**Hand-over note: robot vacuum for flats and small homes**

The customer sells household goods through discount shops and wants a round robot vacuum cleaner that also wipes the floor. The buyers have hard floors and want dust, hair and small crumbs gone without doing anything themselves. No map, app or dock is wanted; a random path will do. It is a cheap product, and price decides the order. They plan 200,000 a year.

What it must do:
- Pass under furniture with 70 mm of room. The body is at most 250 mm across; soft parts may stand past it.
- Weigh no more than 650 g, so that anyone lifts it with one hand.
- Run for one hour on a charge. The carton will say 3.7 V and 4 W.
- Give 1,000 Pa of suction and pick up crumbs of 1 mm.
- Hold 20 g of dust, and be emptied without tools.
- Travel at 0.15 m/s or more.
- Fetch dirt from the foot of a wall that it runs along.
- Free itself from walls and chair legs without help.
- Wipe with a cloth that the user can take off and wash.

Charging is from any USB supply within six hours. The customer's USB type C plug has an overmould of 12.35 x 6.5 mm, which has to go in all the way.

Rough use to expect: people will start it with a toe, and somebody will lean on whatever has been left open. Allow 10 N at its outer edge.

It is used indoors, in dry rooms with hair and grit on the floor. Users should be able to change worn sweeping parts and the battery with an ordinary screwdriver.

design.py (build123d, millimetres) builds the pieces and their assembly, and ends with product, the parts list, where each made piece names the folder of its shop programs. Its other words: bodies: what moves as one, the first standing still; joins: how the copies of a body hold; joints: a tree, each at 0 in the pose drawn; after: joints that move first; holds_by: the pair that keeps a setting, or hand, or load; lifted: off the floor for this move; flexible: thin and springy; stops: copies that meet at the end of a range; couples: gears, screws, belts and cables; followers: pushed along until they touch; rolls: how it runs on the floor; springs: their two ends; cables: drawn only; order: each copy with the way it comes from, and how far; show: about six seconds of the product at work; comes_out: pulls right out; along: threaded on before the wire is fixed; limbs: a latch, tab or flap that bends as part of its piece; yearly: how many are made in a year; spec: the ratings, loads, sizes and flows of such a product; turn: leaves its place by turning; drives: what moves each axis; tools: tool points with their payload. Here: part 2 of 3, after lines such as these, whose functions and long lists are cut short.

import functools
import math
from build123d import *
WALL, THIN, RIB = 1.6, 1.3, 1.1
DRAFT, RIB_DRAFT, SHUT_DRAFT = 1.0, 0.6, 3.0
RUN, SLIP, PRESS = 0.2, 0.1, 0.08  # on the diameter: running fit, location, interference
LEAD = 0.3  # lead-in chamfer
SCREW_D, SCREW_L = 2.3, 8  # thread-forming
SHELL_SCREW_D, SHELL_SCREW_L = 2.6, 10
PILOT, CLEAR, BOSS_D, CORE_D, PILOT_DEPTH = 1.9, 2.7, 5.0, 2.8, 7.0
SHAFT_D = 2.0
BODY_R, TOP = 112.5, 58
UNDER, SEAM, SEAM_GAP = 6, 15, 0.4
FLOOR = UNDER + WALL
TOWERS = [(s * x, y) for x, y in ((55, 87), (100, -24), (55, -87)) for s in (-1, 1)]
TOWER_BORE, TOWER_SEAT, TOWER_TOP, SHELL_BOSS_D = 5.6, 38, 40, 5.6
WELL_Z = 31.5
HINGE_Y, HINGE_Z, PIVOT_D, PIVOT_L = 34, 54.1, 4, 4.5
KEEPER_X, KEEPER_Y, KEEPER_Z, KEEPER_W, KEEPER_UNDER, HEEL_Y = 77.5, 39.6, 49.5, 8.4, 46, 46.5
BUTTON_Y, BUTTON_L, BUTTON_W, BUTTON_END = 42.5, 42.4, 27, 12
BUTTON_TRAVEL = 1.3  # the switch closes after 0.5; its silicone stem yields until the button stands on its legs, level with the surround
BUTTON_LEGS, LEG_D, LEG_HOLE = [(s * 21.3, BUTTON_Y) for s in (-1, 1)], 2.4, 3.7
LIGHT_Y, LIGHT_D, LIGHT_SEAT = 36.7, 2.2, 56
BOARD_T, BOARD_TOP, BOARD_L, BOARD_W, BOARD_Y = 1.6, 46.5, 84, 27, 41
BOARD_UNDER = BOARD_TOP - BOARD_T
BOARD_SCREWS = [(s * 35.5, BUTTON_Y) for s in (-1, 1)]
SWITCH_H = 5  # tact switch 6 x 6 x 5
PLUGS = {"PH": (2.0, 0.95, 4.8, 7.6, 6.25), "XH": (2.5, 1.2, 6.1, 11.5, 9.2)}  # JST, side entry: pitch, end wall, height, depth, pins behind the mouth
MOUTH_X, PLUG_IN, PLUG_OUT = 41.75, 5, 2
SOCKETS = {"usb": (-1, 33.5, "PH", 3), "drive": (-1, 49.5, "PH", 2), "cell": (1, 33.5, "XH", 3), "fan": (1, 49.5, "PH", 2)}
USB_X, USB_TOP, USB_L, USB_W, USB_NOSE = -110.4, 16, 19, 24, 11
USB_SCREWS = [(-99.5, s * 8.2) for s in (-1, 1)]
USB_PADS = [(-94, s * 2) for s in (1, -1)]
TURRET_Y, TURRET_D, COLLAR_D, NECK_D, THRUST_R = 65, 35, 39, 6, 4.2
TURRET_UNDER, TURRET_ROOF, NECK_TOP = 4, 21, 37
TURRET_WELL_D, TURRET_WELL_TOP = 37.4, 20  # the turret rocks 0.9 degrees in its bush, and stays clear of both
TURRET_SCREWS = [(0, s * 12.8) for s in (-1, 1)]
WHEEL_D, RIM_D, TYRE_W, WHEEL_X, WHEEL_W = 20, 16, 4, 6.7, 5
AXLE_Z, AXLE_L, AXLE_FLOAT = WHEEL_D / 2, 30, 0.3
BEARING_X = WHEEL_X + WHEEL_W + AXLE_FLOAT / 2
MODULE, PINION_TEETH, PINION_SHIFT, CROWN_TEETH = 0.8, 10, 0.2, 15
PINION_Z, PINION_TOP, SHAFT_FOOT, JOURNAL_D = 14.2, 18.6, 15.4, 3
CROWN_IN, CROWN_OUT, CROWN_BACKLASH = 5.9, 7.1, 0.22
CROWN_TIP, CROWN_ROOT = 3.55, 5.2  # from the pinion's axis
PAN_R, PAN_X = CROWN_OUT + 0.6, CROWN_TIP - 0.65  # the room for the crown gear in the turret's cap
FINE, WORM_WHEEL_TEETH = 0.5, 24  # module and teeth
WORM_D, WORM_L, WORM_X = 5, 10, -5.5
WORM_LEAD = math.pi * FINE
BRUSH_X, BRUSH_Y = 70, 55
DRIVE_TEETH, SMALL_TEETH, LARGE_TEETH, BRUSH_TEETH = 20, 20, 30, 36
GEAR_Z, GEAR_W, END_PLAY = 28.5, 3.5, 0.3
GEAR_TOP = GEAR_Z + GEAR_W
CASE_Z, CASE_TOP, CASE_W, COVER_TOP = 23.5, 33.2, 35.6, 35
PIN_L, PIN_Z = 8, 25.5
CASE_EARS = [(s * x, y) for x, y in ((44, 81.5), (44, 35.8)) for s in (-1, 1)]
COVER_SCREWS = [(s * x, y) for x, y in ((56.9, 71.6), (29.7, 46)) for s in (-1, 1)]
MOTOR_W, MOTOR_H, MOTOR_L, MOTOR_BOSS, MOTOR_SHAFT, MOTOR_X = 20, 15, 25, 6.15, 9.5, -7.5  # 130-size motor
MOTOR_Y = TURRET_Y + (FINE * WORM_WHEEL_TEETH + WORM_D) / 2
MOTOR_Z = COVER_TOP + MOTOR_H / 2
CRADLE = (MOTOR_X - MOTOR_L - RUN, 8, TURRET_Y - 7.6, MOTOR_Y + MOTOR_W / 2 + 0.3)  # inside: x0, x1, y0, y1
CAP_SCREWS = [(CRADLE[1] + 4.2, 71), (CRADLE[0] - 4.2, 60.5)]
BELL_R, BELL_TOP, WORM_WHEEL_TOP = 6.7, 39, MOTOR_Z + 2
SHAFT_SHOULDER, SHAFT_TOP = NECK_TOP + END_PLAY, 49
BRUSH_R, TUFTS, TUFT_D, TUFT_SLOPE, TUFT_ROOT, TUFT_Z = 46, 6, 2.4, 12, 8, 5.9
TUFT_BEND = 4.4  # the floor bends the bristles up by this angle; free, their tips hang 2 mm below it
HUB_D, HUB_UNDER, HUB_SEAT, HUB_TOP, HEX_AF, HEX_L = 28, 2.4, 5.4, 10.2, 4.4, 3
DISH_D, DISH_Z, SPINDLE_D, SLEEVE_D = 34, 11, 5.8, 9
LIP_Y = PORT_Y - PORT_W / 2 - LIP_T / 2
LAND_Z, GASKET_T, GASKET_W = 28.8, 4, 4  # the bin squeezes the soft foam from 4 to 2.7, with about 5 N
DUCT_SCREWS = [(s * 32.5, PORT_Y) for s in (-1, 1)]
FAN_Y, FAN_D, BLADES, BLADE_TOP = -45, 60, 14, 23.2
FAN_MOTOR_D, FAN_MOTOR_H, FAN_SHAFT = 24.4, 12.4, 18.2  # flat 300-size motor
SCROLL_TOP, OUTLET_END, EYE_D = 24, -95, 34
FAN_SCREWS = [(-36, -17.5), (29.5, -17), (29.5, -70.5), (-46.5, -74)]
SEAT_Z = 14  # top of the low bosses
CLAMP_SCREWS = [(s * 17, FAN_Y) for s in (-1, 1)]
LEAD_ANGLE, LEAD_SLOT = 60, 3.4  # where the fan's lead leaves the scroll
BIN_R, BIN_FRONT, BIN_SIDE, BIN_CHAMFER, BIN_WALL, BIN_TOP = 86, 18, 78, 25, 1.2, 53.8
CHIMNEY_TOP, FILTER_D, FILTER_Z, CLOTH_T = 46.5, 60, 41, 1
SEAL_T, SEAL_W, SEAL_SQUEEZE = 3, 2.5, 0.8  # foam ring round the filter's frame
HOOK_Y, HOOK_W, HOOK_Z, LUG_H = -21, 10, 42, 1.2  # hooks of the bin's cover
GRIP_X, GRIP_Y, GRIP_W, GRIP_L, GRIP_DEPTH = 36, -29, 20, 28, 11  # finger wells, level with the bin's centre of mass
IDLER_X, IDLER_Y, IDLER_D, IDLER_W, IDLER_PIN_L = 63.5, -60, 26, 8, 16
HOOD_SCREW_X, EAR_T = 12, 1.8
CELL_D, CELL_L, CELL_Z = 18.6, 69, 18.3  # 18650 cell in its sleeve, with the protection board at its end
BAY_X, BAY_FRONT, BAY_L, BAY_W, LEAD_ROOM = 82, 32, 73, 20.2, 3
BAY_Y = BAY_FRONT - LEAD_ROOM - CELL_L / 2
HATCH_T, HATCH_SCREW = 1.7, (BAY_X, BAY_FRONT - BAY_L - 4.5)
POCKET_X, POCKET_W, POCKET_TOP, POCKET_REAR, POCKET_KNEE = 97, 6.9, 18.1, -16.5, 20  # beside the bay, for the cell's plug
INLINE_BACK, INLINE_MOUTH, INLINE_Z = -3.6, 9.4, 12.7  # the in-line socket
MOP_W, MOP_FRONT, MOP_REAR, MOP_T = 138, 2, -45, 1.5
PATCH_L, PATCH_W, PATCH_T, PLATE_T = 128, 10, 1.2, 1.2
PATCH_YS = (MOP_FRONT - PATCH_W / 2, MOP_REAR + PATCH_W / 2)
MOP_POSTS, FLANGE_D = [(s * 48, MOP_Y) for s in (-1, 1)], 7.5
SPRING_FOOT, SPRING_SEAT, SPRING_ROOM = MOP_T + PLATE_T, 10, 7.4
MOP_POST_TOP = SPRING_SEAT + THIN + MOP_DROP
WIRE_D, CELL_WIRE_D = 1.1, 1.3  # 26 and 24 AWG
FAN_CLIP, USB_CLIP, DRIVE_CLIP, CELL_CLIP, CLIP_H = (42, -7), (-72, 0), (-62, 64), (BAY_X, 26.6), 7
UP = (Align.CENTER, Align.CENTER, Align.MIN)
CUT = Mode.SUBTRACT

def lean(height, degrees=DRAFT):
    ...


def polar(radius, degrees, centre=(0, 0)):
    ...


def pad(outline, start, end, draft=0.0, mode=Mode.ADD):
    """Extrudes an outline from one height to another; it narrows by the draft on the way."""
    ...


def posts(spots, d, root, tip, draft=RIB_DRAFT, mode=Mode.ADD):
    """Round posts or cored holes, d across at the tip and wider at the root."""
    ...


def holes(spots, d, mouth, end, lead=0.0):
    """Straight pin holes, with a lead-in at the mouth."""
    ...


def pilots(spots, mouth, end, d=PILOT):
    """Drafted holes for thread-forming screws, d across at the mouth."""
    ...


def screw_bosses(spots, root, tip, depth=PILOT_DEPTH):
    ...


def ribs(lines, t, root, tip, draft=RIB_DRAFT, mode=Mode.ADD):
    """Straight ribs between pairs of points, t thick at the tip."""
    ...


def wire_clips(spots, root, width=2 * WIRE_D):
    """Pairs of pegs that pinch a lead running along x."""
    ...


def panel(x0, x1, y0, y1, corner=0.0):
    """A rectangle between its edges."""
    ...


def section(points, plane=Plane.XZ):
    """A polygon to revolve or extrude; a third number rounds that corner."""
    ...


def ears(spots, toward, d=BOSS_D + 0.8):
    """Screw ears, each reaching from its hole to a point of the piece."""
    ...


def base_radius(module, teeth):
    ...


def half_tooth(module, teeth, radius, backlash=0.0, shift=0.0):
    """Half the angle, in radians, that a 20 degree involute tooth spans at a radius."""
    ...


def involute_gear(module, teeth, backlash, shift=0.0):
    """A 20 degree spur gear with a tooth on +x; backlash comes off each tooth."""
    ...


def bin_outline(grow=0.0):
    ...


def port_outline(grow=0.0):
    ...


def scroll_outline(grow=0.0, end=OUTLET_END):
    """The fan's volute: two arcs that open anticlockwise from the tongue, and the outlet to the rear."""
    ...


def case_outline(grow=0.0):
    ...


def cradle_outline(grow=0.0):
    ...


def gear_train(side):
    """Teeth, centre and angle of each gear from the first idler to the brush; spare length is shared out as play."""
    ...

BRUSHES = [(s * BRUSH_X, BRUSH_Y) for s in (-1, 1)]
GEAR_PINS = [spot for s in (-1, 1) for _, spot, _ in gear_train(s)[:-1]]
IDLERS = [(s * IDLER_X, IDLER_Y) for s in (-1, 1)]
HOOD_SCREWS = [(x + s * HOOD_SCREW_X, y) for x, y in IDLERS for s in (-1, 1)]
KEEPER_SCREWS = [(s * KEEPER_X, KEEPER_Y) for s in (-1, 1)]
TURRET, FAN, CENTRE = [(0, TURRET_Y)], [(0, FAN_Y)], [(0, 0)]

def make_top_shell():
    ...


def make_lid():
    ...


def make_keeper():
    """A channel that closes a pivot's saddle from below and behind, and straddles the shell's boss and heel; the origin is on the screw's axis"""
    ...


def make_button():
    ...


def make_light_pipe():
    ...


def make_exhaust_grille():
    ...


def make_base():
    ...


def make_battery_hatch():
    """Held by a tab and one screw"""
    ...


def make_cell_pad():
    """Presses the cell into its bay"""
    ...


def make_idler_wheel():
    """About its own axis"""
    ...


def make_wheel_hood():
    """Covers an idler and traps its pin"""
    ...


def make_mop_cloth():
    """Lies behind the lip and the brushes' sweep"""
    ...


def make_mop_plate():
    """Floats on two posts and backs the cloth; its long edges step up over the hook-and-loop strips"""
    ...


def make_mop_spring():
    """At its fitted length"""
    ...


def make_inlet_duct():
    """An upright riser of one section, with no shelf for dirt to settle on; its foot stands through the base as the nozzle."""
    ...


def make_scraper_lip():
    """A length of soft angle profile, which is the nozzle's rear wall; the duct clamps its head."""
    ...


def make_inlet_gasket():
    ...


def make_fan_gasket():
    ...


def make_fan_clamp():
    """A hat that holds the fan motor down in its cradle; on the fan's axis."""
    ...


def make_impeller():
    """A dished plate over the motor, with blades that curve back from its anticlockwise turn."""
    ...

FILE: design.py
def make_fan_cover():
    top, eye = SCROLL_TOP + WALL, EYE_D / 2
    axis = Axis((0, FAN_Y, 0), (0, 0, 1))
    with BuildPart() as cover:
        pad(scroll_outline(THIN + 0.2), SCROLL_TOP, top)
        pad(ears(FAN_SCREWS, [(0.8 * x, y + 0.2 * (FAN_Y - y)) for x, y in FAN_SCREWS]), SCROLL_TOP, top)
        # bell over the impeller, whose top carries the gasket
        revolve(Pos(0, FAN_Y) * section([(0, top), (eye + 10, top), (eye + 6, LAND_Z), (0, LAND_Z)]), axis)
        revolve(Pos(0, FAN_Y) * section([(0, SCROLL_TOP), (eye + 9.4, SCROLL_TOP), (eye + 5.4, LAND_Z - WALL), (0, LAND_Z - WALL)]), axis, mode=CUT)
        # grilled eye
        with BuildSketch() as eye_plan:
            with Locations(*FAN):
                Circle(eye)
                Circle(10.6, mode=CUT)
                Circle(9.4)
                Circle(3, mode=CUT)
                for k in range(3):
                    Rectangle(EYE_D + 2, 1.3, rotation=60 * k, mode=CUT)
        pad(eye_plan.sketch, LAND_Z - WALL, LAND_Z, 0, CUT)
        holes(FAN_SCREWS, CLEAR, SCROLL_TOP, top)
        # a lip inside the scroll, and a tongue that closes the lead's slot
        with BuildSketch() as lip:
            add(scroll_outline(-RUN, OUTLET_END - 3))
            add(scroll_outline(-RUN - 1.0, OUTLET_END - 6), mode=CUT)
            add(panel(-BODY_R, BODY_R, FAN_Y - 12, 0), mode=Mode.INTERSECT)
        pad(lip.sketch, SCROLL_TOP, SCROLL_TOP - 1.5)
        ribs([(polar(37.8, LEAD_ANGLE, FAN[0]), polar(38.8, LEAD_ANGLE, FAN[0]))], LEAD_SLOT - 0.3, SCROLL_TOP, FLOOR + 2.4)
    return cover.part


def make_dust_bin():
    floor, mouth = WELL_Z + WALL, BIN_TOP - 3
    with BuildPart() as box:
        pad(bin_outline(), mouth, WELL_Z, DRAFT)
        pad(bin_outline(), mouth, BIN_TOP)
        pad(bin_outline(-BIN_WALL), mouth, floor, DRAFT, CUT)
        pad(bin_outline(-BIN_WALL), mouth, BIN_TOP, 0, CUT)
        # the chimney carries the riser's section on, and keeps dirt from falling back
        pad(port_outline(LEAD + BIN_WALL), floor, CHIMNEY_TOP, RIB_DRAFT)
        pad(port_outline(LEAD), WELL_Z, CHIMNEY_TOP, RIB_DRAFT, CUT)
        # seat of the filter, over the fan's eye
        posts(FAN, FILTER_D + 2 * BIN_WALL, floor, FILTER_Z)
        posts(FAN, FILTER_D - 2 * lean(FILTER_Z - SEAL_T - floor), FILTER_Z - SEAL_T, floor, DRAFT, CUT)
        holes(FAN, FILTER_D, FILTER_Z, FILTER_Z - SEAL_T, LEAD)
        holes(FAN, EYE_D, WELL_Z, floor)
        # lugs for the cover's hooks
        for s in (-1, 1):
            pad(panel(s * (BIN_SIDE - 0.7), s * (BIN_SIDE + LUG_H), HOOK_Y - HOOK_W / 2 - 1, HOOK_Y + HOOK_W / 2 + 1), BIN_TOP, HOOK_Z + RUN, RIB_DRAFT)
    return box.part


@functools.cache
def hook_windows():
    """Where the cavity reaches through the cover's tabs to form the barbs; they lie outside the bin's rim."""
    with BuildPart() as windows:
        for s in (-1, 1):
            pad(panel(s * (BIN_SIDE - 0.4), s * (BIN_SIDE + 2.1), HOOK_Y - HOOK_W / 2 - 0.8, HOOK_Y + HOOK_W / 2 + 0.8), BIN_TOP + BIN_WALL, HOOK_Z, SHUT_DRAFT)
    return windows.part


def make_bin_cover():
    hook = [(1, BIN_TOP), (3.4, BIN_TOP), (2.6, HOOK_Z - 2.5), (1.5, HOOK_Z - 2.5), (0.45, HOOK_Z - 0.5), (0.45, HOOK_Z), (1, HOOK_Z)]
    with BuildPart() as cover:
        pad(bin_outline(), BIN_TOP, BIN_TOP + BIN_WALL)
        pad(bin_outline(-BIN_WALL - 0.3), BIN_TOP, BIN_TOP - 2.8)
        chamfer(cover.edges().group_by(Axis.Z)[0], LEAD)
        pad(bin_outline(-2 * BIN_WALL - 0.3), BIN_TOP, BIN_TOP - 2.8, 0, CUT)
        # two hooks; once the bin is out, a thumb under its tab swings one free
        pad(panel(-BIN_SIDE - 6, BIN_SIDE + 6, HOOK_Y - HOOK_W, HOOK_Y + HOOK_W, 2), BIN_TOP, BIN_TOP + BIN_WALL)
        with BuildPart(mode=Mode.ADD):
            for s in (-1, 1):
                extrude(Pos(0, HOOK_Y) * section([(s * (BIN_SIDE + x), z) for x, z in hook]), amount=HOOK_W, both=True)
            pad(panel(-BODY_R, BODY_R, HOOK_Y - HOOK_W / 2, HOOK_Y + HOOK_W / 2), BIN_TOP, WELL_Z, RIB_DRAFT, Mode.INTERSECT)
        add(hook_windows(), mode=CUT)
        # two finger wells, by which the bin is lifted out level
        for s in (-1, 1):
            for grow, mode in ((BIN_WALL, Mode.ADD), (0, CUT)):
                well = panel(s * (GRIP_X - grow), s * (GRIP_X + GRIP_W + grow), GRIP_Y - GRIP_L / 2 - grow, GRIP_Y + GRIP_L / 2 + grow, 5 + grow)
                pad(well, BIN_TOP + BIN_WALL - grow, BIN_TOP + BIN_WALL - GRIP_DEPTH - grow, DRAFT, mode)
    return cover.part


SEAL_BORE = FILTER_D - 2 * (SEAL_W - SEAL_SQUEEZE)


def make_filter_frame():
    r, skirt, top, foot = FILTER_D / 2, SEAL_BORE / 2, FILTER_Z + THIN, FILTER_Z - SEAL_T
    with BuildPart() as frame:
        revolve(section([(r - 3.5, top), (r + 2, top), (r + 2, FILTER_Z), (skirt, FILTER_Z), (skirt, foot + LEAD), (skirt - LEAD, foot),
                         (skirt - THIN, foot), (skirt - THIN, FILTER_Z), (r - 3.5, FILTER_Z)]), Axis.Z)
        with BuildSketch(Plane.XY.offset(FILTER_Z)):
            for k in range(3):
                Rectangle(FILTER_D, 1.6, rotation=60 * k)
            Circle(4)
            with Locations((r + 4, 0)):
                RectangleRounded(10, 12, 2.5)  # pull tab
        extrude(amount=THIN)
    return frame.part


def make_filter_seal():
    """Seals the frame in its seat, and keeps it there when the bin is tipped out."""
    with BuildPart() as seal:
        posts(CENTRE, SEAL_BORE + 2 * SEAL_W, 0, SEAL_T, 0)
        holes(CENTRE, SEAL_BORE, 0, SEAL_T)
    return seal.part


def make_filter_cloth():
    with BuildPart() as cloth:
        posts(CENTRE, FILTER_D + 3, 0, CLOTH_T, 0)
    return cloth.part


# ================================================================ turret, about its swivel axis
def axle_seat():
    with Locations(Plane.YZ), Locations((0, AXLE_Z)):
        Cylinder((SHAFT_D + RUN) / 2, AXLE_L + 0.6, mode=CUT)


def round_axle(radius, x0, x1):
    with BuildPart() as drum:
        with Locations(Plane.YZ.offset(x0)), Locations((0, AXLE_Z)):
            Cylinder(radius, x1 - x0, align=UP)
    return drum.part


def make_turret_body():
    r, roof, top, foot = TURRET_D / 2, TURRET_ROOF, TURRET_ROOF + 1.5, PINION_TOP + END_PLAY
    with BuildPart() as body:
        # skirt, collar, thrust face and neck; the neck is over twice as long as it is wide, since the tyres push far below it
        revolve(section([(0, foot), (3, foot), (3.1, roof), (r - WALL - 0.15, roof), (r - WALL, AXLE_Z), (r, AXLE_Z), (r + 0.15, roof),
                         (COLLAR_D / 2, roof), (COLLAR_D / 2, top), (THRUST_R + 0.6, top), (THRUST_R, CASE_Z), (NECK_D / 2 + lean(NECK_TOP - CASE_Z, RIB_DRAFT), CASE_Z),
                         (NECK_D / 2, NECK_TOP - LEAD), (NECK_D / 2 - LEAD, NECK_TOP), (0, NECK_TOP)]), Axis.Z)
        # the shaft runs in the foot, close to the pinion; above that the bore widens
        holes(CENTRE, JOURNAL_D + RUN, foot, roof, LEAD)
        posts(CENTRE, JOURNAL_D + RUN, NECK_TOP, roof, mode=CUT)
        ribs([((s * BEARING_X, 0), (s * (r - 1), 0)) for s in (-1, 1)], 3.6, roof, AXLE_Z)
        axle_seat()
        ribs([((0, s * 14.5), (0, s * (r - 1))) for s in (-1, 1)], 3, roof, AXLE_Z)
        screw_bosses(TURRET_SCREWS, roof, AXLE_Z - 0.6, roof - AXLE_Z)
    return body.part


def make_turret_cap():
    r, floor, seat = TURRET_D / 2, TURRET_UNDER + 1.2, AXLE_Z - 0.6 - WALL
    with BuildPart() as cap:
        revolve(section([(0, TURRET_UNDER), (r - 0.2, TURRET_UNDER, 1.2), (r, AXLE_Z), (r - WALL, AXLE_Z), (r - WALL - 0.1, floor), (0, floor)]), Axis.Z)
        # a pan under the crown gear, within the wheels' circle
        with BuildPart(mode=Mode.ADD):
            add(round_axle(PAN_R + RIB, PAN_X - RIB, WHEEL_X))
            pad(panel(0, r, -r, r), 0, floor, 0, Mode.INTERSECT)
        add(round_axle(PAN_R, PAN_X, WHEEL_X), mode=CUT)
        ribs([((s * BEARING_X, 0), (s * (r - 1), 0)) for s in (-1, 1)], 3.6, floor, AXLE_Z)
        axle_seat()
        for s in (-1, 1):
            pad(panel(s * (WHEEL_X - 0.5), s * (BEARING_X - SLIP), -9.5, 9.5, 0.8), 0, floor, 0, CUT)
        posts(TURRET_SCREWS, 7.4, floor, AXLE_Z)
        posts(TURRET_SCREWS, 4.8, TURRET_UNDER, seat, DRAFT, CUT)
        holes(TURRET_SCREWS, BOSS_D + RUN, AXLE_Z, AXLE_Z - 0.6)
        holes(TURRET_SCREWS, CLEAR, seat, AXLE_Z)
    return cap.part


def steel_shaft(length):
    with BuildPart() as shaft:
        Cylinder(SHAFT_D / 2, length, align=UP)
        chamfer(shaft.edges().filter_by(GeomType.CIRCLE), 0.2)
    return shaft.part


def make_axle():
    """Knurled under the wheels and the crown gear; drawn plain"""
    return steel_shaft(AXLE_L)


def make_drive_shaft():
    """Pinion and worm wheel are pressed against its two shoulders, which set the turret's end play. Knurled under both; drawn plain"""
    with BuildPart() as shaft:
        add(steel_shaft(SHAFT_TOP - SHAFT_FOOT))
        posts(CENTRE, JOURNAL_D, PINION_TOP - SHAFT_FOOT, SHAFT_SHOULDER - SHAFT_FOOT, 0)
    return shaft.part


def make_drive_wheel():
    """From its inner face outward; the tyre stops against the flange."""
    r, flange = RIM_D / 2, WHEEL_W - TYRE_W
    with BuildPart() as wheel:
        revolve(section([(0, 0), (r + 0.8, 0), (r + 0.8, flange), (r, flange), (r, WHEEL_W - 1.2), (r - 0.2, WHEEL_W - 0.2), (r - 1.3, WHEEL_W - 0.2), (r - 1.4, 1.3),
                         (2.5, 1.3), (2.4, WHEEL_W), (0, WHEEL_W)]), Axis.Z)
        holes(CENTRE, SHAFT_D - PRESS, 0, WHEEL_W, LEAD)
    return wheel.part


def make_tyre():
    with BuildPart() as tyre:
        with BuildSketch():
            Circle(WHEEL_D / 2)
            Circle(RIM_D / 2 - 0.3, mode=CUT)  # stretched 4 % onto its wheel
            with PolarLocations(WHEEL_D / 2 + 0.15, 20, start_angle=9):
                Circle(0.55, mode=CUT)
        extrude(amount=TYRE_W - 0.4)
    return tyre.part


def make_pinion():
    with BuildPart() as pinion:
        pad(involute_gear(MODULE, PINION_TEETH, 0.06, PINION_SHIFT), PINION_Z, PINION_TOP)
        holes(CENTRE, SHAFT_D - PRESS, PINION_TOP, SHAFT_FOOT - RUN, 0.2)
    return pinion.part


def crown_section(radius):
    """Across a tooth of the face gear: at each radius it is the rack that rolls with the pinion there."""
    rolling = radius * PINION_TEETH / CROWN_TEETH
    slope = math.tan(math.acos(base_radius(MODULE, PINION_TEETH) / rolling))
    middle = rolling * (math.pi / PINION_TEETH - half_tooth(MODULE, PINION_TEETH, rolling, shift=PINION_SHIFT)) - CROWN_BACKLASH / 2
    corners = [(s * (middle + (z - rolling) * slope), z) for s, z in ((-1, CROWN_ROOT), (-1, CROWN_TIP), (1, CROWN_TIP), (1, CROWN_ROOT))]
    return section(corners, Plane.YZ.offset(radius))


def make_crown_gear():
    """Its own z is the distance from the pinion's axis; the teeth point toward it. Both wheels are pressed against its long hub, which sets the mesh and the axle's float."""
    with BuildPart() as tooth:
        loft([crown_section(r) for r in (CROWN_IN, (CROWN_IN + CROWN_OUT) / 2, CROWN_OUT)], ruled=True)
    with BuildPart() as crown:
        rim = CROWN_OUT + RUN
        revolve(section([(0, -WHEEL_X), (2.3, -WHEEL_X), (2.45, CROWN_ROOT), (rim, CROWN_ROOT), (rim, WHEEL_X), (0, WHEEL_X)]), Axis.Z)
        with PolarLocations(0, CROWN_TEETH):
            add(tooth.part)
        holes(CENTRE, SHAFT_D - PRESS, WHEEL_X, 0, LEAD)
        posts(CENTRE, SHAFT_D + SLIP, -WHEEL_X, 0, mode=CUT)
    return crown.part


# ================================================================ gearbox
def make_gearbox_case():
    floor = CASE_Z + WALL
    with BuildPart() as case:
        pad(case_outline(0.1), CASE_Z, CASE_TOP, RIB_DRAFT)
        pad(ears(CASE_EARS, [(x, 0.7 * y + 0.3 * 59) for x, y in CASE_EARS]), CASE_Z, CASE_Z + EAR_T)
        pad(case_outline(-THIN), CASE_TOP, floor, RIB_DRAFT, CUT)
        holes(CASE_EARS, CLEAR + 0.3, CASE_Z, CASE_Z + EAR_T)
        # bush of the turret's neck, and two lugs that centre it on the base's well
        posts(TURRET, NECK_D + RUN + 2 * THIN, floor, NECK_TOP)
        posts(TURRET, NECK_D + RUN, CASE_Z, NECK_TOP, mode=CUT)
        posts(TURRET, NECK_D + 0.4, CASE_Z, CASE_Z + LEAD, 45, CUT)
        lug = TURRET_WELL_D / 2 + THIN + 0.3 + RIB / 2
        ribs([((s * lug, TURRET_Y - 5), (s * lug, TURRET_Y + 5)) for s in (-1, 1)], RIB, CASE_Z, TURRET_WELL_TOP - 2.5, SHUT_DRAFT)
        # sleeves of the brush spindles; their ends are the gearbox's pilots in the base
        posts(BRUSHES, SLEEVE_D + 0.2, floor, GEAR_Z - END_PLAY)
        posts(BRUSHES, SLEEVE_D, CASE_Z, DISH_Z)
        posts(BRUSHES, SPINDLE_D + RUN, GEAR_Z, DISH_Z, mode=CUT)
        posts(GEAR_PINS, 4.6, floor, GEAR_Z - END_PLAY)
        holes(GEAR_PINS, SHAFT_D + SLIP, GEAR_Z - END_PLAY, PIN_Z, LEAD)
        screw_bosses(COVER_SCREWS, floor, CASE_TOP, CASE_TOP - floor)
    return case.part


def motor_seat(x0, x1, d):
    with Locations(Plane.YZ.offset((x0 + x1) / 2)), Locations((MOTOR_Y, MOTOR_Z)):
        Cylinder(d / 2, abs(x1 - x0), mode=CUT)


def make_gearbox_cover():
    under, rear, face = GEAR_TOP + END_PLAY, CRADLE[0], MOTOR_X + RUN
    with BuildPart() as cover:
        pad(case_outline(RUN + RIB), CASE_TOP - 1.2, COVER_TOP)
        pad(cradle_outline(WALL), CASE_TOP, COVER_TOP)
        pad(panel(BOARD_SCREWS[0][0] - 3.4, BOARD_SCREWS[1][0] + 3.4, BUTTON_Y - 3.4, BRUSH_Y, 3), CASE_TOP, COVER_TOP)
        pad(case_outline(RUN), CASE_TOP - 1.2, CASE_TOP, 0, CUT)
        # pads over the gears, with seats for the pins
        posts(GEAR_PINS, 4.6, CASE_TOP, under)
        posts(BRUSHES, 8, CASE_TOP, under)
        holes(GEAR_PINS, SHAFT_D + SLIP, under, PIN_Z + PIN_L + 0.3, LEAD)
        holes(COVER_SCREWS, CLEAR, CASE_TOP, COVER_TOP)
        # cradle of the motor, split at its axis
        pad(cradle_outline(WALL), COVER_TOP, MOTOR_Z, DRAFT)
        pad(cradle_outline(0.1), MOTOR_Z, COVER_TOP, RIB_DRAFT, CUT)
        ribs([((face + THIN / 2, MOTOR_Y - 4.2), (face + THIN / 2, CRADLE[3] + 0.8))], THIN, COVER_TOP, MOTOR_Z)
        motor_seat(face - 0.5, face + 2, MOTOR_BOSS + SLIP)
        motor_seat(rear - 2, rear + 0.5, 10 + SLIP)
        ribs([((CAP_SCREWS[0][0] - 3.2, CAP_SCREWS[0][1]), CAP_SCREWS[0]), ((CAP_SCREWS[1][0] + 3.2, CAP_SCREWS[1][1]), CAP_SCREWS[1])], 3, COVER_TOP, MOTOR_Z)
        screw_bosses(CAP_SCREWS, COVER_TOP, MOTOR_Z)
        wire_clips([DRIVE_CLIP], COVER_TOP)
        # the cover lifts off over the worm wheel
        holes(TURRET, 2 * BELL_R + 1, CASE_TOP, COVER_TOP)
        # bosses of the main board, a post under its switch, and the stops of the button's legs
        screw_bosses(BOARD_SCREWS, COVER_TOP, BOARD_UNDER, BOARD_UNDER - COVER_TOP)
        posts([(0, BUTTON_Y)], 3, COVER_TOP, BOARD_UNDER)
        posts(BUTTON_LEGS, LEG_HOLE - RUN, COVER_TOP, BOARD_UNDER - BUTTON_TRAVEL)
    return cover.part


def make_motor_cap():
    roof, rear, face = COVER_TOP + MOTOR_H, CRADLE[0], MOTOR_X + RUN
    with BuildPart() as cap:
        pad(cradle_outline(WALL), MOTOR_Z, roof + WALL, DRAFT)
        fillet(cap.edges().group_by(Axis.Z)[-1], 1.5)
        pad(ears(CAP_SCREWS, [(CRADLE[1] - 1, CAP_SCREWS[0][1]), (CRADLE[0] + 1, CAP_SCREWS[1][1])], BOSS_D), MOTOR_Z, MOTOR_Z + EAR_T)
        pad(cradle_outline(0.1), MOTOR_Z, roof, DRAFT, CUT)
        holes(CAP_SCREWS, CLEAR, MOTOR_Z, MOTOR_Z + EAR_T)
        ribs([((face + THIN / 2, MOTOR_Y - 4.2), (face + THIN / 2, CRADLE[3] + 0.8))], THIN, roof, MOTOR_Z)
        motor_seat(face - 0.5, face + 2, MOTOR_BOSS + SLIP)
        add(terminal_window(), mode=CUT)
        # upper bearing of the drive shaft
        posts(TURRET, 4.8, roof, WORM_WHEEL_TOP + 2 * END_PLAY)
        holes(TURRET, SHAFT_D + RUN, WORM_WHEEL_TOP + 2 * END_PLAY, roof, LEAD)
        # tongues that locate it in the cradle
        tongues = [((-26, CRADLE[2] + 0.6), (-12, CRADLE[2] + 0.6)), ((-2, CRADLE[3] - 0.6), (4, CRADLE[3] - 0.6)), ((CRADLE[1] - 0.6, 76), (CRADLE[1] - 0.6, 80))]
        ribs(tongues, 1.0, MOTOR_Z + 1, MOTOR_Z - 1.5, 0)
        ribs(tongues, 1.4, roof, MOTOR_Z)
    return cap.part


@functools.cache
def terminal_window():
    with BuildPart() as window:
        pad(panel(CRADLE[0] - 3, CRADLE[0] + 0.8, MOTOR_Y - 8.8, MOTOR_Y + 8.6), MOTOR_Z, MOTOR_Z + 5.4, SHUT_DRAFT)
    return window.part


def spur_blank(teeth, hub_d, cored=GEAR_TOP):
    """A moulded spur gear: rim, web and hub, cored from one face."""
    root, web = MODULE * (teeth / 2 - 1.25), cored + (2 if cored == GEAR_Z else -2)
    pad(involute_gear(MODULE, teeth, 0.06), GEAR_Z, GEAR_TOP)
    revolve(section([(hub_d / 2, cored), (hub_d / 2 + 0.1, web), (root - 1.5, web), (root - 1.4, cored)]), Axis.Z, mode=CUT)


def make_small_idler_gear():
    with BuildPart() as gear:
        spur_blank(SMALL_TEETH, 4.8)
        holes(CENTRE, SHAFT_D + RUN, GEAR_Z, GEAR_TOP, LEAD)
    return gear.part


def make_large_idler_gear():
    with BuildPart() as gear:
        spur_blank(LARGE_TEETH, 4.8)
        holes(CENTRE, SHAFT_D + RUN, GEAR_Z, GEAR_TOP, LEAD)
    return gear.part

def make_brush_gear():
    """Gear and spindle in one; the hexagon drives the brush."""
    with BuildPart() as gear:
        spur_blank(BRUSH_TEETH, 7.2, GEAR_Z)
        posts(CENTRE, SPINDLE_D, GEAR_Z, HUB_TOP)
        with BuildSketch(Plane.XY.offset(HUB_TOP - HEX_L)):
            RegularPolygon(HEX_AF / 2, 6, major_radius=False)
        extrude(amount=HEX_L)
        chamfer(gear.edges().group_by(Axis.Z)[0], LEAD)
        pilots(CENTRE, HUB_TOP - HEX_L, HUB_TOP - HEX_L + PILOT_DEPTH)
        posts(CENTRE, 3, GEAR_TOP, HUB_TOP - HEX_L + PILOT_DEPTH + 1.4, mode=CUT)
    return gear.part


def make_worm_wheel():
    """One moulding with the gear that drives the brushes, which hangs from it as a bell round the turret's bush.

    Straight, drafted teeth, so that it leaves its deep mould; they are true to size at the worm's height, and its groove is wider to suit.
    """
    bore, web = BELL_R - 1.4, WORM_WHEEL_TOP - WALL
    with BuildPart() as wheel:
        pad(involute_gear(MODULE, DRIVE_TEETH, 0.03), GEAR_Z, GEAR_TOP, RIB_DRAFT)
        posts(CENTRE, 2 * BELL_R - RUN, GEAR_TOP, BELL_TOP)
        pad(involute_gear(FINE, WORM_WHEEL_TEETH, round(0.05 - 2 * lean(MOTOR_Z - BELL_TOP, RIB_DRAFT), 2)), BELL_TOP, WORM_WHEEL_TOP, RIB_DRAFT)
        revolve(section([(0, GEAR_Z), (bore, GEAR_Z), (bore - 0.15, SHAFT_SHOULDER), (3.8, SHAFT_SHOULDER), (3.7, web), (2.4, web), (2.3, SHAFT_SHOULDER), (0, SHAFT_SHOULDER)]), Axis.Z, mode=CUT)
        holes(CENTRE, SHAFT_D - PRESS, SHAFT_SHOULDER, WORM_WHEEL_TOP, 0.2)
    return wheel.part


def make_worm():
    """Nylon, on the acetal wheel. Single start, right hand; from the motor's end along its own z. The shaft bottoms in its bore."""
    pitch = WORM_D / 2
    half = lambda r: WORM_LEAD / 4 + 0.04 + lean(r - pitch, 20) * math.copysign(1, r - pitch)
    root, past = pitch - 1.25 * FINE, pitch + FINE + 0.1
    start = (-WORM_X - 0.75 * WORM_LEAD) % WORM_LEAD - 2 * WORM_LEAD  # a groove faces the wheel's tooth
    with BuildPart() as turn:
        groove = section([(root, -half(root)), (past, -half(past)), (past, half(past)), (root, half(root))])
        sweep(groove, path=Edge.make_helix(WORM_LEAD, WORM_LEAD, pitch), is_frenet=True)
    with BuildPart() as worm:
        Cylinder(pitch + FINE, WORM_L, rotation=(0, 0, 40), align=UP)
        for k in range(math.ceil(WORM_L / WORM_LEAD) + 3):
            add(Pos(0, 0, start + k * WORM_LEAD) * turn.part, mode=CUT)
        holes(CENTRE, SHAFT_D - PRESS, 0, MOTOR_X + MOTOR_SHAFT - WORM_X, LEAD)
    return worm.part


# ================================================================ side brushes
def tuft_place(k):
    """The root of a tuft in the hub; its x runs out along the bristles."""
    return Rot(0, 0, k * 360 / TUFTS) * Pos(TUFT_ROOT, 0, TUFT_Z) * Rot(0, TUFT_SLOPE, 0)


def make_brush_hub(drilled=True):
    """Moulded, then drilled for its tufts"""
    r, floor = HUB_D / 2, HUB_UNDER + 1.4
    flare = lean(HUB_TOP - HUB_UNDER, TUFT_SLOPE)
    with BuildPart() as hub:
        revolve(section([(0, HUB_UNDER), (r - flare, HUB_UNDER, 0.8), (r, HUB_TOP), (r - THIN, HUB_TOP), (r - flare - THIN + 0.2, floor),
                         (4.2, floor), (4.1, HUB_TOP), (0, HUB_TOP)]), Axis.Z)
        ribs([(polar(TUFT_ROOT - 1.8, k * 360 / TUFTS), polar(r - flare, k * 360 / TUFTS)) for k in range(TUFTS)], 4, floor, TUFT_Z + 2.1)
        with BuildSketch(Plane.XY.offset(HUB_TOP - HEX_L)):
            RegularPolygon((HEX_AF + SLIP) / 2, 6, major_radius=False)
        extrude(amount=HEX_L, mode=CUT)
        posts(CENTRE, 4.9, HUB_UNDER, HUB_SEAT, DRAFT, CUT)
        holes(CENTRE, CLEAR, HUB_SEAT, HUB_TOP)
        for k in range(TUFTS if drilled else 0):
            with Locations(tuft_place(k) * Rot(0, 90, 0)):
                Cylinder(TUFT_D / 2, r, align=UP, mode=CUT)
                Cone(0, TUFT_D / 2, 0.3 * TUFT_D, align=(Align.CENTER, Align.CENTER, Align.MAX), mode=CUT)
    return hub.part


def make_bristle_tuft():
    length, bound = (BRUSH_R - TUFT_ROOT) / math.cos(math.radians(TUFT_SLOPE - TUFT_BEND)), 8
    with BuildPart() as tuft:
        with Locations(Plane.YZ):
            Cylinder((TUFT_D + PRESS) / 2, bound, align=UP)
        for k in range(-4, 5):
            high = 0.38 * (-1) ** k
            with Locations(Location((bound - 1, 0.17 * k, high)) * Rot(0, 0, 1.5 * k) * Rot(0, 90 - TUFT_BEND + 0.7 * (-1) ** k, 0)):
                Box(0.5, 0.75, length - bound + 1, align=UP)
    return tuft.part


# ================================================================ boards
def make_main_board():
    with BuildPart() as board:
        pad(panel(-BOARD_L / 2, BOARD_L / 2, BOARD_Y - BOARD_W / 2, BOARD_Y + BOARD_W / 2, 2), 0, BOARD_T)
        holes(BOARD_SCREWS, CLEAR, 0, BOARD_T)
        holes(BUTTON_LEGS, LEG_HOLE, 0, BOARD_T)
    return board.part


def usb_corners():
    """The charging board, with a nose that reaches into the wall."""
    half = [(USB_X, USB_NOSE / 2), (USB_X + 4.5, USB_NOSE / 2), (USB_X + 7, USB_W / 2), (USB_X + USB_L, USB_W / 2)]
    return half + [(x, -y) for x, y in reversed(half)]


def make_charging_board():
    """Built parts side up; it is fitted parts side down."""
    with BuildPart() as board:
        pad(section(usb_corners(), Plane.XY), 0, BOARD_T)
        holes(USB_SCREWS, CLEAR, 0, BOARD_T)
    return board.part


# ================================================================ bought parts
def make_screw(d, length, flange=0.0):
    head, height = 1.9 * d, 0.83 * d
    with BuildPart() as screw:
        revolve(section([(0, -length), (0.1 * d, -length), (d / 2, 0.8 * d - length), (d / 2, 0), (head / 2, 0), (head / 2, height, 0.35 * d), (0, height)]), Axis.Z)
        if flange:
            posts(CENTRE, flange, 0, 0.3 * d, 0)
        with BuildSketch(Plane.XY.offset(height)):
            for angle in (0, 90):
                Rectangle(d, 0.25 * d, rotation=angle)
        extrude(amount=-0.45 * d, mode=CUT)
    return screw.part


def make_drive_motor():
    """130 size: shaft along +z from the front face, flats across x."""
    with BuildPart() as motor:
        with BuildSketch():
            Circle(MOTOR_W / 2)
            Rectangle(MOTOR_H, MOTOR_W + 1, mode=Mode.INTERSECT)
        extrude(amount=-MOTOR_L)
        posts(CENTRE, MOTOR_BOSS, 0, 1.6, 0)
        posts(CENTRE, 10, -MOTOR_L, -MOTOR_L - 2, 0)
        with Locations(*[(-2, s * 6.8, -MOTOR_L - 3.5) for s in (-1, 1)]):
            Box(2, 0.5, 3.5, align=UP)
        holes(CENTRE, SHAFT_D + 0.04, 1.6, -MOTOR_L)
    return motor.part


def make_drive_rotor():
    """Only the shaft is drawn, without its knurl"""
    with BuildPart() as rotor:
        posts(CENTRE, SHAFT_D, -MOTOR_L + 0.1, MOTOR_SHAFT, 0)
        chamfer(rotor.edges().group_by(Axis.Z)[-1], 0.2)
    return rotor.part


def make_fan_motor():
    with BuildPart() as motor:
        posts(CENTRE, FAN_MOTOR_D, 0, FAN_MOTOR_H, 0)
        fillet(motor.edges().group_by(Axis.Z)[-1], 0.6)
        posts(CENTRE, 6.2, FAN_MOTOR_H, FAN_MOTOR_H + 1.4, 0)
        pad(panel(FAN_MOTOR_D / 2 - 1, FAN_MOTOR_D / 2 + 2.4, -1.55, 1.55), 0.2, 2.2)  # terminal block, which keys it in the cradle
        holes(CENTRE, SHAFT_D + 0.04, FAN_MOTOR_H + 1.4, 1)
    return motor.part


def make_fan_rotor():
    """Only the shaft is drawn, without its knurl"""
    with BuildPart() as rotor:
        posts(CENTRE, SHAFT_D, 1.05, FAN_SHAFT, 0)
        chamfer(rotor.edges().group_by(Axis.Z)[-1], 0.2)
    return rotor.part


def make_cell():
    with BuildPart() as cell:
        Cylinder(CELL_D / 2, CELL_L)
        fillet(cell.edges().filter_by(GeomType.CIRCLE), 0.8)
    return cell.part


def make_switch_body():
    with BuildPart() as switch:
        Box(6, 6, 3.5, align=UP)
        holes(CENTRE, 3.6, 3.5, 1.9 - BUTTON_TRAVEL)
    return switch.part


def make_switch_stem():
    with BuildPart() as stem:
        posts(CENTRE, 3.5, 2, SWITCH_H, 0)
    return stem.part


def make_socket(series, poles, length=None):
    """JST PH or XH, side entry: the origin is under the middle of the mouth, which faces +x. The in-line socket is longer."""
    pitch, end, height, depth, _ = PLUGS[series]
    half = pitch * poles / 2 + end
    with BuildPart() as socket:
        pad(panel(-(length or depth), 0, -half, half), 0, height)
        pad(panel(-PLUG_IN, 0, -half + 0.55, half - 0.55), 0.5, height - 0.7, 0, CUT)
        pad(panel(-PLUG_IN, 0, -0.55, 0.55), height - 0.7, height, 0, CUT)
    return socket.part


def make_plug(series, poles):
    pitch, end, height, _, _ = PLUGS[series]
    half = pitch * poles / 2 + end
    with BuildPart() as plug:
        pad(panel(-PLUG_IN, 0, -half + 0.53, half - 0.53), 0.48, height - 0.68)
        pad(panel(0, PLUG_OUT, -half, half), 0.2, height - 0.1)
        pad(panel(0.6 - PLUG_IN, 0, -0.5, 0.5), height - 0.68, height - 0.1)
    return plug.part


def make_patch():
    """A hook-and-loop pair, closed: the hooks stick to the mop's plate, the loops are sewn to the mop."""
    with BuildPart() as patch:
        Box(PATCH_L, PATCH_W, PATCH_T, align=UP)
    return patch.part


# ================================================================ assembly
DOWN = Rot(180, 0, 0)
AT_TURRET, AT_FAN = Pos(0, TURRET_Y), Pos(0, FAN_Y)
AT_MOTOR = Pos(MOTOR_X, MOTOR_Y, MOTOR_Z) * Rot(0, 90, 0)
AT_FAN_MOTOR = Pos(0, FAN_Y, FLOOR) * Rot(0, 0, LEAD_ANGLE)
AT_SWITCH = Pos(0, BUTTON_Y, BOARD_TOP)
AT_POCKET = Pos(POCKET_X - PLUGS["XH"][2] / 2, INLINE_MOUTH, INLINE_Z) * Plane.YZ.location
BRUSH_TURN = {-1: gear_train(-1)[-1][2] + 5 * 360 / BRUSH_TEETH, 1: gear_train(1)[-1][2]}
# every small screw: what it holds, where, the height of its seat, and whether it is driven from above (1) or below (-1)
SCREW_PLAN = {
    "turret": ([(x, TURRET_Y + y) for x, y in TURRET_SCREWS], AXLE_Z - 0.6 - WALL, -1),
    "gear cover": (COVER_SCREWS, COVER_TOP, 1),
    "motor cap": (CAP_SCREWS, MOTOR_Z + EAR_T, 1),
    "gearbox": (CASE_EARS, CASE_Z + EAR_T, 1),
    "duct": (DUCT_SCREWS, UNDER, -1),
    "hoods": (HOOD_SCREWS, SEAT_Z + EAR_T, 1),
    "fan clamp": (CLAMP_SCREWS, SEAT_Z + EAR_T, 1),
    "fan cover": (FAN_SCREWS, SCROLL_TOP + WALL, 1),
    "charging board": (USB_SCREWS, USB_TOP, 1),
    "main board": (BOARD_SCREWS, BOARD_TOP, 1),
    "keepers": (KEEPER_SCREWS, KEEPER_Z - WALL, -1),
    "hatch": ([HATCH_SCREW], UNDER, -1),
    "brushes": (BRUSHES, HUB_SEAT, -1),
}
SCREWS = [(job, x, y, z, way) for job, (spots, z, way) in SCREW_PLAN.items() for x, y in spots]


def along_axle(side, x=0.0):
    """On the axle, with z outward to that side."""
    return Pos(side * x, TURRET_Y, AXLE_Z) * Rot(0, side * 90, 0)


def at_brush(side):
    return Pos(side * BRUSH_X, BRUSH_Y) * Rot(0, 0, BRUSH_TURN[side])


def at_socket(name):
    side, y, *_ = SOCKETS[name]
    return Pos(side * MOUTH_X, y, BOARD_TOP) * Rot(0, 0, 90 - side * 90)


if __name__ == "__main__":
    screw, shell_screw = make_screw(SCREW_D, SCREW_L), make_screw(SHELL_SCREW_D, SHELL_SCREW_L)
    idler, hood, keeper = make_idler_wheel(), make_wheel_hood(), make_keeper()
    patch, mop_spring, mop_screw = make_patch(), make_mop_spring(), make_screw(SCREW_D, SCREW_L, FLANGE_D)
    wheel, tyre, brush_gear, hub, tuft = make_drive_wheel(), make_tyre(), make_brush_gear(), make_brush_hub(), make_bristle_tuft()
    small, large, gear_pin, idler_pin = make_small_idler_gear(), make_large_idler_gear(), steel_shaft(PIN_L), steel_shaft(IDLER_PIN_L)
    socket, plug, supply_plug = make_socket("PH", 2), make_plug("PH", 2), make_plug("XH", 3)
    assembly = Compound(children=[
        Pos() * make_base(),  # Base-1
        Pos() * make_top_shell(),  # Top shell-1
        Pos() * make_lid(),  # Lid-1
        *[Pos(x, y) * keeper for x, y in KEEPER_SCREWS],  # Keeper
        Pos() * make_button(),  # Start button-1
        Pos(0, LIGHT_Y) * make_light_pipe(),  # Light pipe-1
        Pos() * make_exhaust_grille(),  # Exhaust grille-1
        Pos() * make_battery_hatch(),  # Battery hatch-1
        Pos(BAY_X, BAY_Y, UNDER + HATCH_T) * make_cell_pad(),  # Cell pad-1
        Pos(BAY_X, BAY_Y, CELL_Z) * Rot(90, 0, 0) * make_cell(),  # Battery cell-1
        *[Pos(x, y, IDLER_D / 2) * Rot(0, 90, 0) * idler for x, y in IDLERS],  # Idler wheel
        *[Pos(x - IDLER_PIN_L / 2, y, IDLER_D / 2) * Rot(0, 90, 0) * idler_pin for x, y in IDLERS],  # Idler pin
        *[Pos(x, y) * hood for x, y in IDLERS],  # Wheel hood
        Pos() * make_mop_plate(),  # Mop plate-1
        *[Pos(x, y, SPRING_FOOT) * mop_spring for x, y in MOP_POSTS],  # Mop spring
        *[Pos(x, y, MOP_POST_TOP) * mop_screw for x, y in MOP_POSTS],  # Mop screw
        *[Pos(0, y, MOP_T) * patch for y in PATCH_YS],  # Hook patch
        Pos() * make_mop_cloth(),  # Mop cloth-1
        Pos(0, LIP_Y) * make_scraper_lip(),  # Scraper lip-1
        Pos() * make_inlet_duct(),  # Inlet duct-1
        Pos(0, 0, LAND_Z) * make_inlet_gasket(),  # Inlet gasket-1
        Pos() * make_dust_bin(),  # Dust bin-1
        Pos() * make_bin_cover(),  # Bin cover-1
        AT_FAN * make_filter_frame(),  # Filter frame-1
        Pos(0, FAN_Y, FILTER_Z + THIN) * make_filter_cloth(),  # Filter cloth-1
        Pos(0, FAN_Y, FILTER_Z - SEAL_T) * make_filter_seal(),  # Filter seal-1
        Pos(0, FAN_Y, LAND_Z) * make_fan_gasket(),  # Fan gasket-1
        Pos() * make_fan_cover(),  # Fan cover-1
        AT_FAN * make_impeller(),  # Impeller-1
        AT_FAN * make_fan_clamp(),  # Fan motor clamp-1
        AT_FAN_MOTOR * make_fan_motor(),  # Fan motor-1
        AT_FAN_MOTOR * make_fan_rotor(),  # Fan rotor-1
        AT_TURRET * make_turret_body(),  # Turret body-1
        AT_TURRET * make_turret_cap(),  # Turret cap-1
        along_axle(1, -AXLE_L / 2) * make_axle(),  # Axle-1
        along_axle(1) * Rot(0, 0, 180 + 180 / CROWN_TEETH) * make_crown_gear(),  # Crown gear-1
        *[along_axle(s, WHEEL_X) * wheel for s in (-1, 1)],  # Drive wheel
        *[along_axle(s, WHEEL_X + WHEEL_W - TYRE_W) * tyre for s in (-1, 1)],  # Tyre
        Pos(0, TURRET_Y, SHAFT_FOOT) * make_drive_shaft(),  # Drive shaft-1
        AT_TURRET * make_pinion(),  # Pinion-1
        AT_TURRET * make_worm_wheel(),  # Worm wheel-1
        AT_MOTOR * Pos(0, 0, WORM_X - MOTOR_X) * make_worm(),  # Worm-1
        AT_MOTOR * make_drive_motor(),  # Drive motor-1
        AT_MOTOR * make_drive_rotor(),  # Drive rotor-1
        Pos() * make_gearbox_case(),  # Gearbox case-1
        Pos() * make_gearbox_cover(),  # Gearbox cover-1
        Pos() * make_motor_cap(),  # Motor cap-1
        *[Pos(x, y, PIN_Z) * gear_pin for x, y in GEAR_PINS],  # Gear pin
        *[Pos(*spot) * Rot(0, 0, angle) * large for _, spot, angle in gear_train(-1)[:-1]],  # Large idler gear
        *[Pos(*spot) * Rot(0, 0, angle) * small for _, spot, angle in gear_train(1)[:-1]],  # Small idler gear
        *[at_brush(s) * brush_gear for s in (-1, 1)],  # Brush gear
        *[at_brush(s) * hub for s in (-1, 1)],  # Brush hub
        *[at_brush(s) * tuft_place(k) * tuft for s in (-1, 1) for k in range(TUFTS)],  # Bristle tuft
        Pos(0, 0, BOARD_UNDER) * make_main_board(),  # Main board-1
        Pos(0, 0, USB_TOP) * DOWN * make_charging_board(),  # Charging board-1
        AT_SWITCH * make_switch_body(),  # Tact switch-1
        AT_SWITCH * make_switch_stem(),  # Switch stem-1
        *[at_socket(name) * socket for name in ("drive", "fan")],  # Lead socket
        *[at_socket(name) * plug for name in ("drive", "fan")],  # Lead plug
        at_socket("usb") * make_socket("PH", 3),  # Charging socket-1
        at_socket("usb") * make_plug("PH", 3),  # Charging plug-1
        at_socket("cell") * make_socket("XH", 3),  # Supply socket-1
        *[place * supply_plug for place in (at_socket("cell"), AT_POCKET)],  # Supply plug
        AT_POCKET * make_socket("XH", 3, INLINE_MOUTH - INLINE_BACK),  # Cell socket-1
        *[Pos(x, y, z) * Rot(90 - way * 90, 0, 0) * screw for _, x, y, z, way in SCREWS],  # Screw
        *[Pos(x, y, TOWER_SEAT) * DOWN * shell_screw for x, y in TOWERS],  # Shell screw
    ])


# ================================================================ product
def copies(name, count, first=1):
    return [f"{name}-{k}" for k in range(first, first + count)]


def screws_of(job):
    return [f"Screw-{k}" for k, row in enumerate(SCREWS, 1) if row[0] == job]


def put(names, way=(0, 0, 1), travel=60):
    return {"put": [names] if isinstance(names, str) else names, "from": list(way), "travel": travel}


def greased(step, where):
    return {**step, "grease": f"{GREASE}: {where}"}


def drive_screws(job):
    return put(screws_of(job), (0, 0, SCREW_PLAN[job][2]), 30)


def group(name, first, *steps):
    return {"group": name, "steps": [{"put": [first]}, *steps]}


def made(name, material, finish, **more):
    return {name: {"folder": name.lower().replace(" ", "_"), "material": material, "finish": finish, **more}}


def hinge(name, at, axis=(0, 0, 1), on="frame", **more):
    return {"name": name, "type": "hinge", "on": on, "moves": name, "at": list(at), "axis": list(axis), **more}


def wire(colour, start_way, points, end_way, d):
    """One core through its points; between the ends it runs from each point's neighbour to the next."""
    ways = [start_way, *[(Vector(b) - Vector(a)).normalized() for a, b in zip(points, points[2:])], end_way]
    return {"d": d, "finish": f"{colour} plastic", "through": [["frame", list(p), list(w)] for p, w in zip(points, ways)]}


def lead(socket, colours, route, tails, end_way, d=WIRE_D):
    """Cores from a plug on the main board: side by side along a route, then each along its own tail."""
    side, y, series, poles = SOCKETS[socket]
    pitch, _, height, _, _ = PLUGS[series]
    line = [Vector(p) for p in ((side * (MOUTH_X + PLUG_OUT), y, BOARD_TOP + height / 2), *route, tails[0][0])]
    left = [Vector(0, 0, 1).cross(b - a).normalized() for a, b in zip(line, line[2:])]
    cores = []
    for pole, (colour, tail) in enumerate(zip(colours, tails)):
        start = line[0] + Vector(0, side * pitch * (pole - (poles - 1) / 2), 0)
        beside = [p + n * d * (pole - (len(colours) - 1) / 2) for p, n in zip(line[1:], left)]
        cores.append(wire(colour, (side, 0, 0), [start, *beside, *tail], end_way, d))
    return cores


def leads():
    """All lie on the base, clipped clear of the lid's necks; the top shell carries none"""
    through = lambda clip, z: [(clip[0] + s * 4, clip[1], z) for s in (1, 0, -1)]
    tabs = [(MOTOR_X - MOTOR_L - 3.5, MOTOR_Y + s * 6.8, MOTOR_Z + 2) for s in (-1, 1)]
    in_scroll = lambda r, s: (*polar(s * 0.7, LEAD_ANGLE + 90, polar(r, LEAD_ANGLE, FAN[0])), FLOOR + 1.2)
    drive = lead("drive", ("red", "black"), [(-52, 49.5, 48.5), (-63, 51, 45.5), (-72, 55, 42), (-72.5, 61.5, 39.5), *through(DRIVE_CLIP, COVER_TOP + 3.5)[::-1]],
                 [[(-50, 0.75 * DRIVE_CLIP[1] + 0.25 * y, 40), (-43.5, 0.2 * DRIVE_CLIP[1] + 0.8 * y, 43.5), (x, y, z)] for x, y, z in tabs], (1, 0, 0))
    usb = lead("usb", ("red", "black"), [(-51, 33, 47), (-55, 31, 39), (-55, 28, 27), (-55, 18, 17), (-59, 5, 13), *through(USB_CLIP, FLOOR + 4.4)],
               [[(-81.5, y / 2, 15), (-84, y, 21), (-89, y, 24.5), (x + 0.3, y, 21), (x, y, USB_TOP)] for x, y in USB_PADS], (0, 0, -1))
    fan = lead("fan", ("black", "red"), [(51, 49, 48), (55, 43, 43.5), (53, 35, 37), (51, 30, 28), (51, 20, 18), (53, 6, 13), (51.5, -3.5, 11.5), *through(FAN_CLIP, FLOOR + 3)],
               [[(29, -5 + s * 0.7, FLOOR + 1.4), in_scroll(44.5, s), in_scroll(38, s), in_scroll(FAN_MOTOR_D / 2 + 2.4, s)] for s in (1, -1)], (*polar(-1, LEAD_ANGLE), 0))
    poles = [(colour, PLUGS["XH"][0] * k) for k, colour in zip((1, 0, -1), ("red", "black", "white"))]
    supply = lead("cell", [colour for colour, _ in poles], [(51, 33, 48), (58, 30.5, 42), (63, 27.5, 34.5), (70, CELL_CLIP[1], 31.5), *through(CELL_CLIP, 31.5)[::-1], (93, 24, 31), (POCKET_X, 15, 30), (POCKET_X, 2, 28)],
                  [[(POCKET_X, *polar(6.5 - dz, angle, (INLINE_BACK, INLINE_Z + 6.5))) for angle in (125, 175, 225, 270)] for _, dz in poles], (0, 1, 0), CELL_WIRE_D)
    to_cell = [(POCKET_X, INLINE_MOUTH + PLUG_OUT), (POCKET_X - 0.5, POCKET_KNEE), (94, 27.5), (90, BAY_FRONT - LEAD_ROOM / 2), (BAY_X + 2, BAY_FRONT - LEAD_ROOM + CELL_WIRE_D / 2)]
    cell = [wire(colour, (0, 1, 0), [(x, y, INLINE_Z + dz) for x, y in to_cell], (-1, 0, 0), CELL_WIRE_D) for colour, dz in poles]
    return drive + usb + fan + supply + cell


WHITE, GREY, BLACK, NATURAL = "#ebe9e6 plastic", "#d8d8d6 plastic", "#121212 plastic", "#f3f0e4 plastic"
ACETAL, BELOW = "acetal (POM)", (0, 0, -1)
DRIVE_MOTOR = "brushed DC motor, 130 size, 3.7 V 2 W, 7000 rpm at 1 mN m, knurled shaft, with 100 nF suppression capacitor"
FAN_MOTOR = "flat brushed DC motor, 300 size, 3.7 V 2 W, 10000 rpm at 1 mN m, knurled shaft, with 100 nF suppression capacitor"
TACT_SWITCH = "tact switch 6 x 6 x 5 SMD with a silicone stem and its own return spring, 5 N, closes at 0.5 mm, overtravel to 1.4 mm"
GREASE = "silicone grease with PTFE, for plastics"
# Greased, nylon slides on acetal with a friction of 0.1 or less: the worm, at 5.7 degrees of lead, passes 0.48, the crown gear and the bearings 0.85 of that.
MOTOR_RPM, MOTOR_TORQUE, STALL_TORQUE, GEAR_EFFICIENCY = 7000, 0.001, 0.004, 0.4
DRIVE_RATIO = WORM_WHEEL_TEETH * CROWN_TEETH / PINION_TEETH
GEARS = {-1: [*copies("Large idler gear", 2), "Brush gear-1"], 1: [*copies("Small idler gear", 3), "Brush gear-2"]}
GEAR_JOINTS = {-1: ["left gear 1", "left gear 2", "left brush"], 1: ["right gear 1", "right gear 2", "right gear 3", "right brush"]}
BOARD_SOCKETS = [*copies("Lead socket", 2), "Charging socket-1", "Supply socket-1"]
LID_AXIS = {"at": [0, HINGE_Y, HINGE_Z], "axis": [-1, 0, 0]}

product = {
    "name": "Round robot vacuum cleaner",
    "yearly": 200000,
    "pieces": {
        **made("Base", "ABS", WHITE), **made("Top shell", "ABS", WHITE), **made("Lid", "PC", WHITE),
        **made("Keeper", "ABS", WHITE), **made("Mop plate", "ABS", WHITE), **made("Mop spring", "stainless steel 304", "steel"),
        **made("Start button", "ABS", BLACK), **made("Light pipe", "PC", "white plastic"), **made("Exhaust grille", "ABS", BLACK),
        **made("Battery hatch", "ABS", WHITE), **made("Cell pad", "foam", "black foam"),
        **made("Idler wheel", "PP", BLACK), **made("Wheel hood", "ABS", GREY), **made("Mop cloth", "felt", "#9fd0e0 felt"),  # non-woven microfibre
        **made("Scraper lip", "TPE", "black rubber"), **made("Inlet duct", "ABS", GREY), **made("Inlet gasket", "foam", "black foam"),
        **made("Dust bin", "PS", "clear"), **made("Bin cover", "PP", "#8d9296 plastic"),
        **made("Filter frame", "ABS", GREY), **made("Filter cloth", "felt", "white felt"), **made("Filter seal", "foam", "black foam"),
        **made("Fan gasket", "foam", "black foam"), **made("Fan cover", "ABS", GREY), **made("Impeller", "PP", NATURAL), **made("Fan motor clamp", "ABS", GREY),
        **made("Turret body", ACETAL, BLACK), **made("Turret cap", ACETAL, BLACK),
        **made("Drive wheel", ACETAL, NATURAL), **made("Tyre", "rubber NR", "black rubber"),
        **made("Axle", "cold-heading steel C10C", "nickel"), **made("Drive shaft", "cold-heading steel C10C", "nickel"),
        **made("Crown gear", ACETAL, NATURAL), **made("Pinion", ACETAL, NATURAL),
        **made("Worm wheel", ACETAL, NATURAL), **made("Worm", "PA6", NATURAL),
        **made("Large idler gear", ACETAL, NATURAL), **made("Small idler gear", ACETAL, NATURAL), **made("Brush gear", ACETAL, NATURAL),
        **made("Gearbox case", "PA6", GREY), **made("Gearbox cover", "PA6", GREY), **made("Motor cap", "PA6", GREY), **made("Brush hub", "PP", BLACK),
        **made("Main board", "FR4", "green"), **made("Charging board", "FR4", "green"),
        "Bristle tuft": {"bought": "tuft of nylon filaments 0.15 mm, 2.4 x 38", "material": "PA6", "finish": "#202020 plastic", "grams": 0.15, "flexible": True},
        "Hook patch": {"bought": f"low-profile nylon hook-and-loop pair {PATCH_L} x {PATCH_W}, hook side self-adhesive", "material": "fabric", "finish": "white fabric", "grams": 0.6},
        "Battery cell": {"bought": "18650 lithium-ion battery 3.7 V 1.5 Ah with protection board, NTC thermistor and lead", "finish": "#2a6fd0 plastic", "grams": 40},
        "Drive motor": {"bought": DRIVE_MOTOR, "material": "steel", "finish": "zinc steel", "grams": 16},
        "Drive rotor": {"bought": DRIVE_MOTOR, "material": "steel", "finish": "steel", "grams": 0.9},
        "Fan motor": {"bought": FAN_MOTOR, "material": "steel", "finish": "zinc steel", "grams": 21},
        "Fan rotor": {"bought": FAN_MOTOR, "material": "steel", "finish": "steel", "grams": 0.45},
        "Tact switch": {"bought": TACT_SWITCH, "finish": "steel", "grams": 0.2},
        "Switch stem": {"bought": TACT_SWITCH, "finish": BLACK, "grams": 0.05},
        "Lead socket": {"bought": "JST PH socket S2B-PH-K, 2 A", "material": "PA6", "finish": NATURAL, "grams": 0.2},
        "Lead plug": {"bought": "JST PH plug PHR-2, 2 A", "material": "PA6", "finish": NATURAL, "grams": 0.1},
        "Charging socket": {"bought": "JST PH socket S3B-PH-K, 2 A", "material": "PA6", "finish": NATURAL, "grams": 0.3},
        "Charging plug": {"bought": "JST PH plug PHR-3, 2 A", "material": "PA6", "finish": NATURAL, "grams": 0.15},
        "Supply socket": {"bought": "JST XH socket S3B-XH-A, 3 A", "material": "PA6", "finish": NATURAL, "grams": 0.5},
        "Supply plug": {"bought": "JST XH plug XHP-3, 3 A", "material": "PA6", "finish": NATURAL, "grams": 0.25},
        "Cell socket": {"bought": "in-line socket for an XH plug, 3 poles, 3 A", "material": "PA6", "finish": NATURAL, "grams": 0.6},
        "Gear pin": {"bought": f"ISO2338 2x{PIN_L}"},
        "Idler pin": {"bought": f"ISO2338 2x{IDLER_PIN_L}"},
        "Screw": {"bought": f"TAPPING {SCREW_D}x{SCREW_L}"},
        "Shell screw": {"bought": f"TAPPING {SHELL_SCREW_D}x{SHELL_SCREW_L}"},
        "Mop screw": {"bought": f"flange-head thread-forming screw {SCREW_D} x {SCREW_L}, flange {FLANGE_D}", "material": "steel", "finish": "zinc steel", "grams": 0.55,
                      "threads": [{"male": True, "d": SCREW_D, "pitch": -1, "from": [0, 0, 0], "to": [0, 0, -SCREW_L]}]},
    },
    "bodies": {
        "frame": ["Base-1"],
        "turret": ["Turret body-1", "Turret cap-1", *screws_of("turret")],
        "axle": ["Axle-1", "Crown gear-1", *copies("Drive wheel", 2), *copies("Tyre", 2)],
        "drive shaft": ["Drive shaft-1", "Pinion-1", "Worm wheel-1"],
        "drive rotor": ["Drive rotor-1", "Worm-1"],
        **{joint: [gear] for s in (-1, 1) for joint, gear in zip(GEAR_JOINTS[s][:-1], GEARS[s])},
        "left brush": ["Brush gear-1", "Brush hub-1", *copies("Bristle tuft", TUFTS), screws_of("brushes")[0]],
        "right brush": ["Brush gear-2", "Brush hub-2", *copies("Bristle tuft", TUFTS, TUFTS + 1), screws_of("brushes")[1]],
        "left idler": ["Idler wheel-1"],
        "right idler": ["Idler wheel-2"],
        "fan": ["Fan rotor-1", "Impeller-1"],
        "mop": ["Mop plate-1", "Mop cloth-1", *copies("Hook patch", 2), *copies("Mop screw", 2)],
        "lid": ["Lid-1"],
        "bin": ["Dust bin-1", "Bin cover-1", "Filter frame-1", "Filter cloth-1", "Filter seal-1"],
        "button": ["Start button-1", "Light pipe-1"],
        "switch": ["Switch stem-1"],
    },
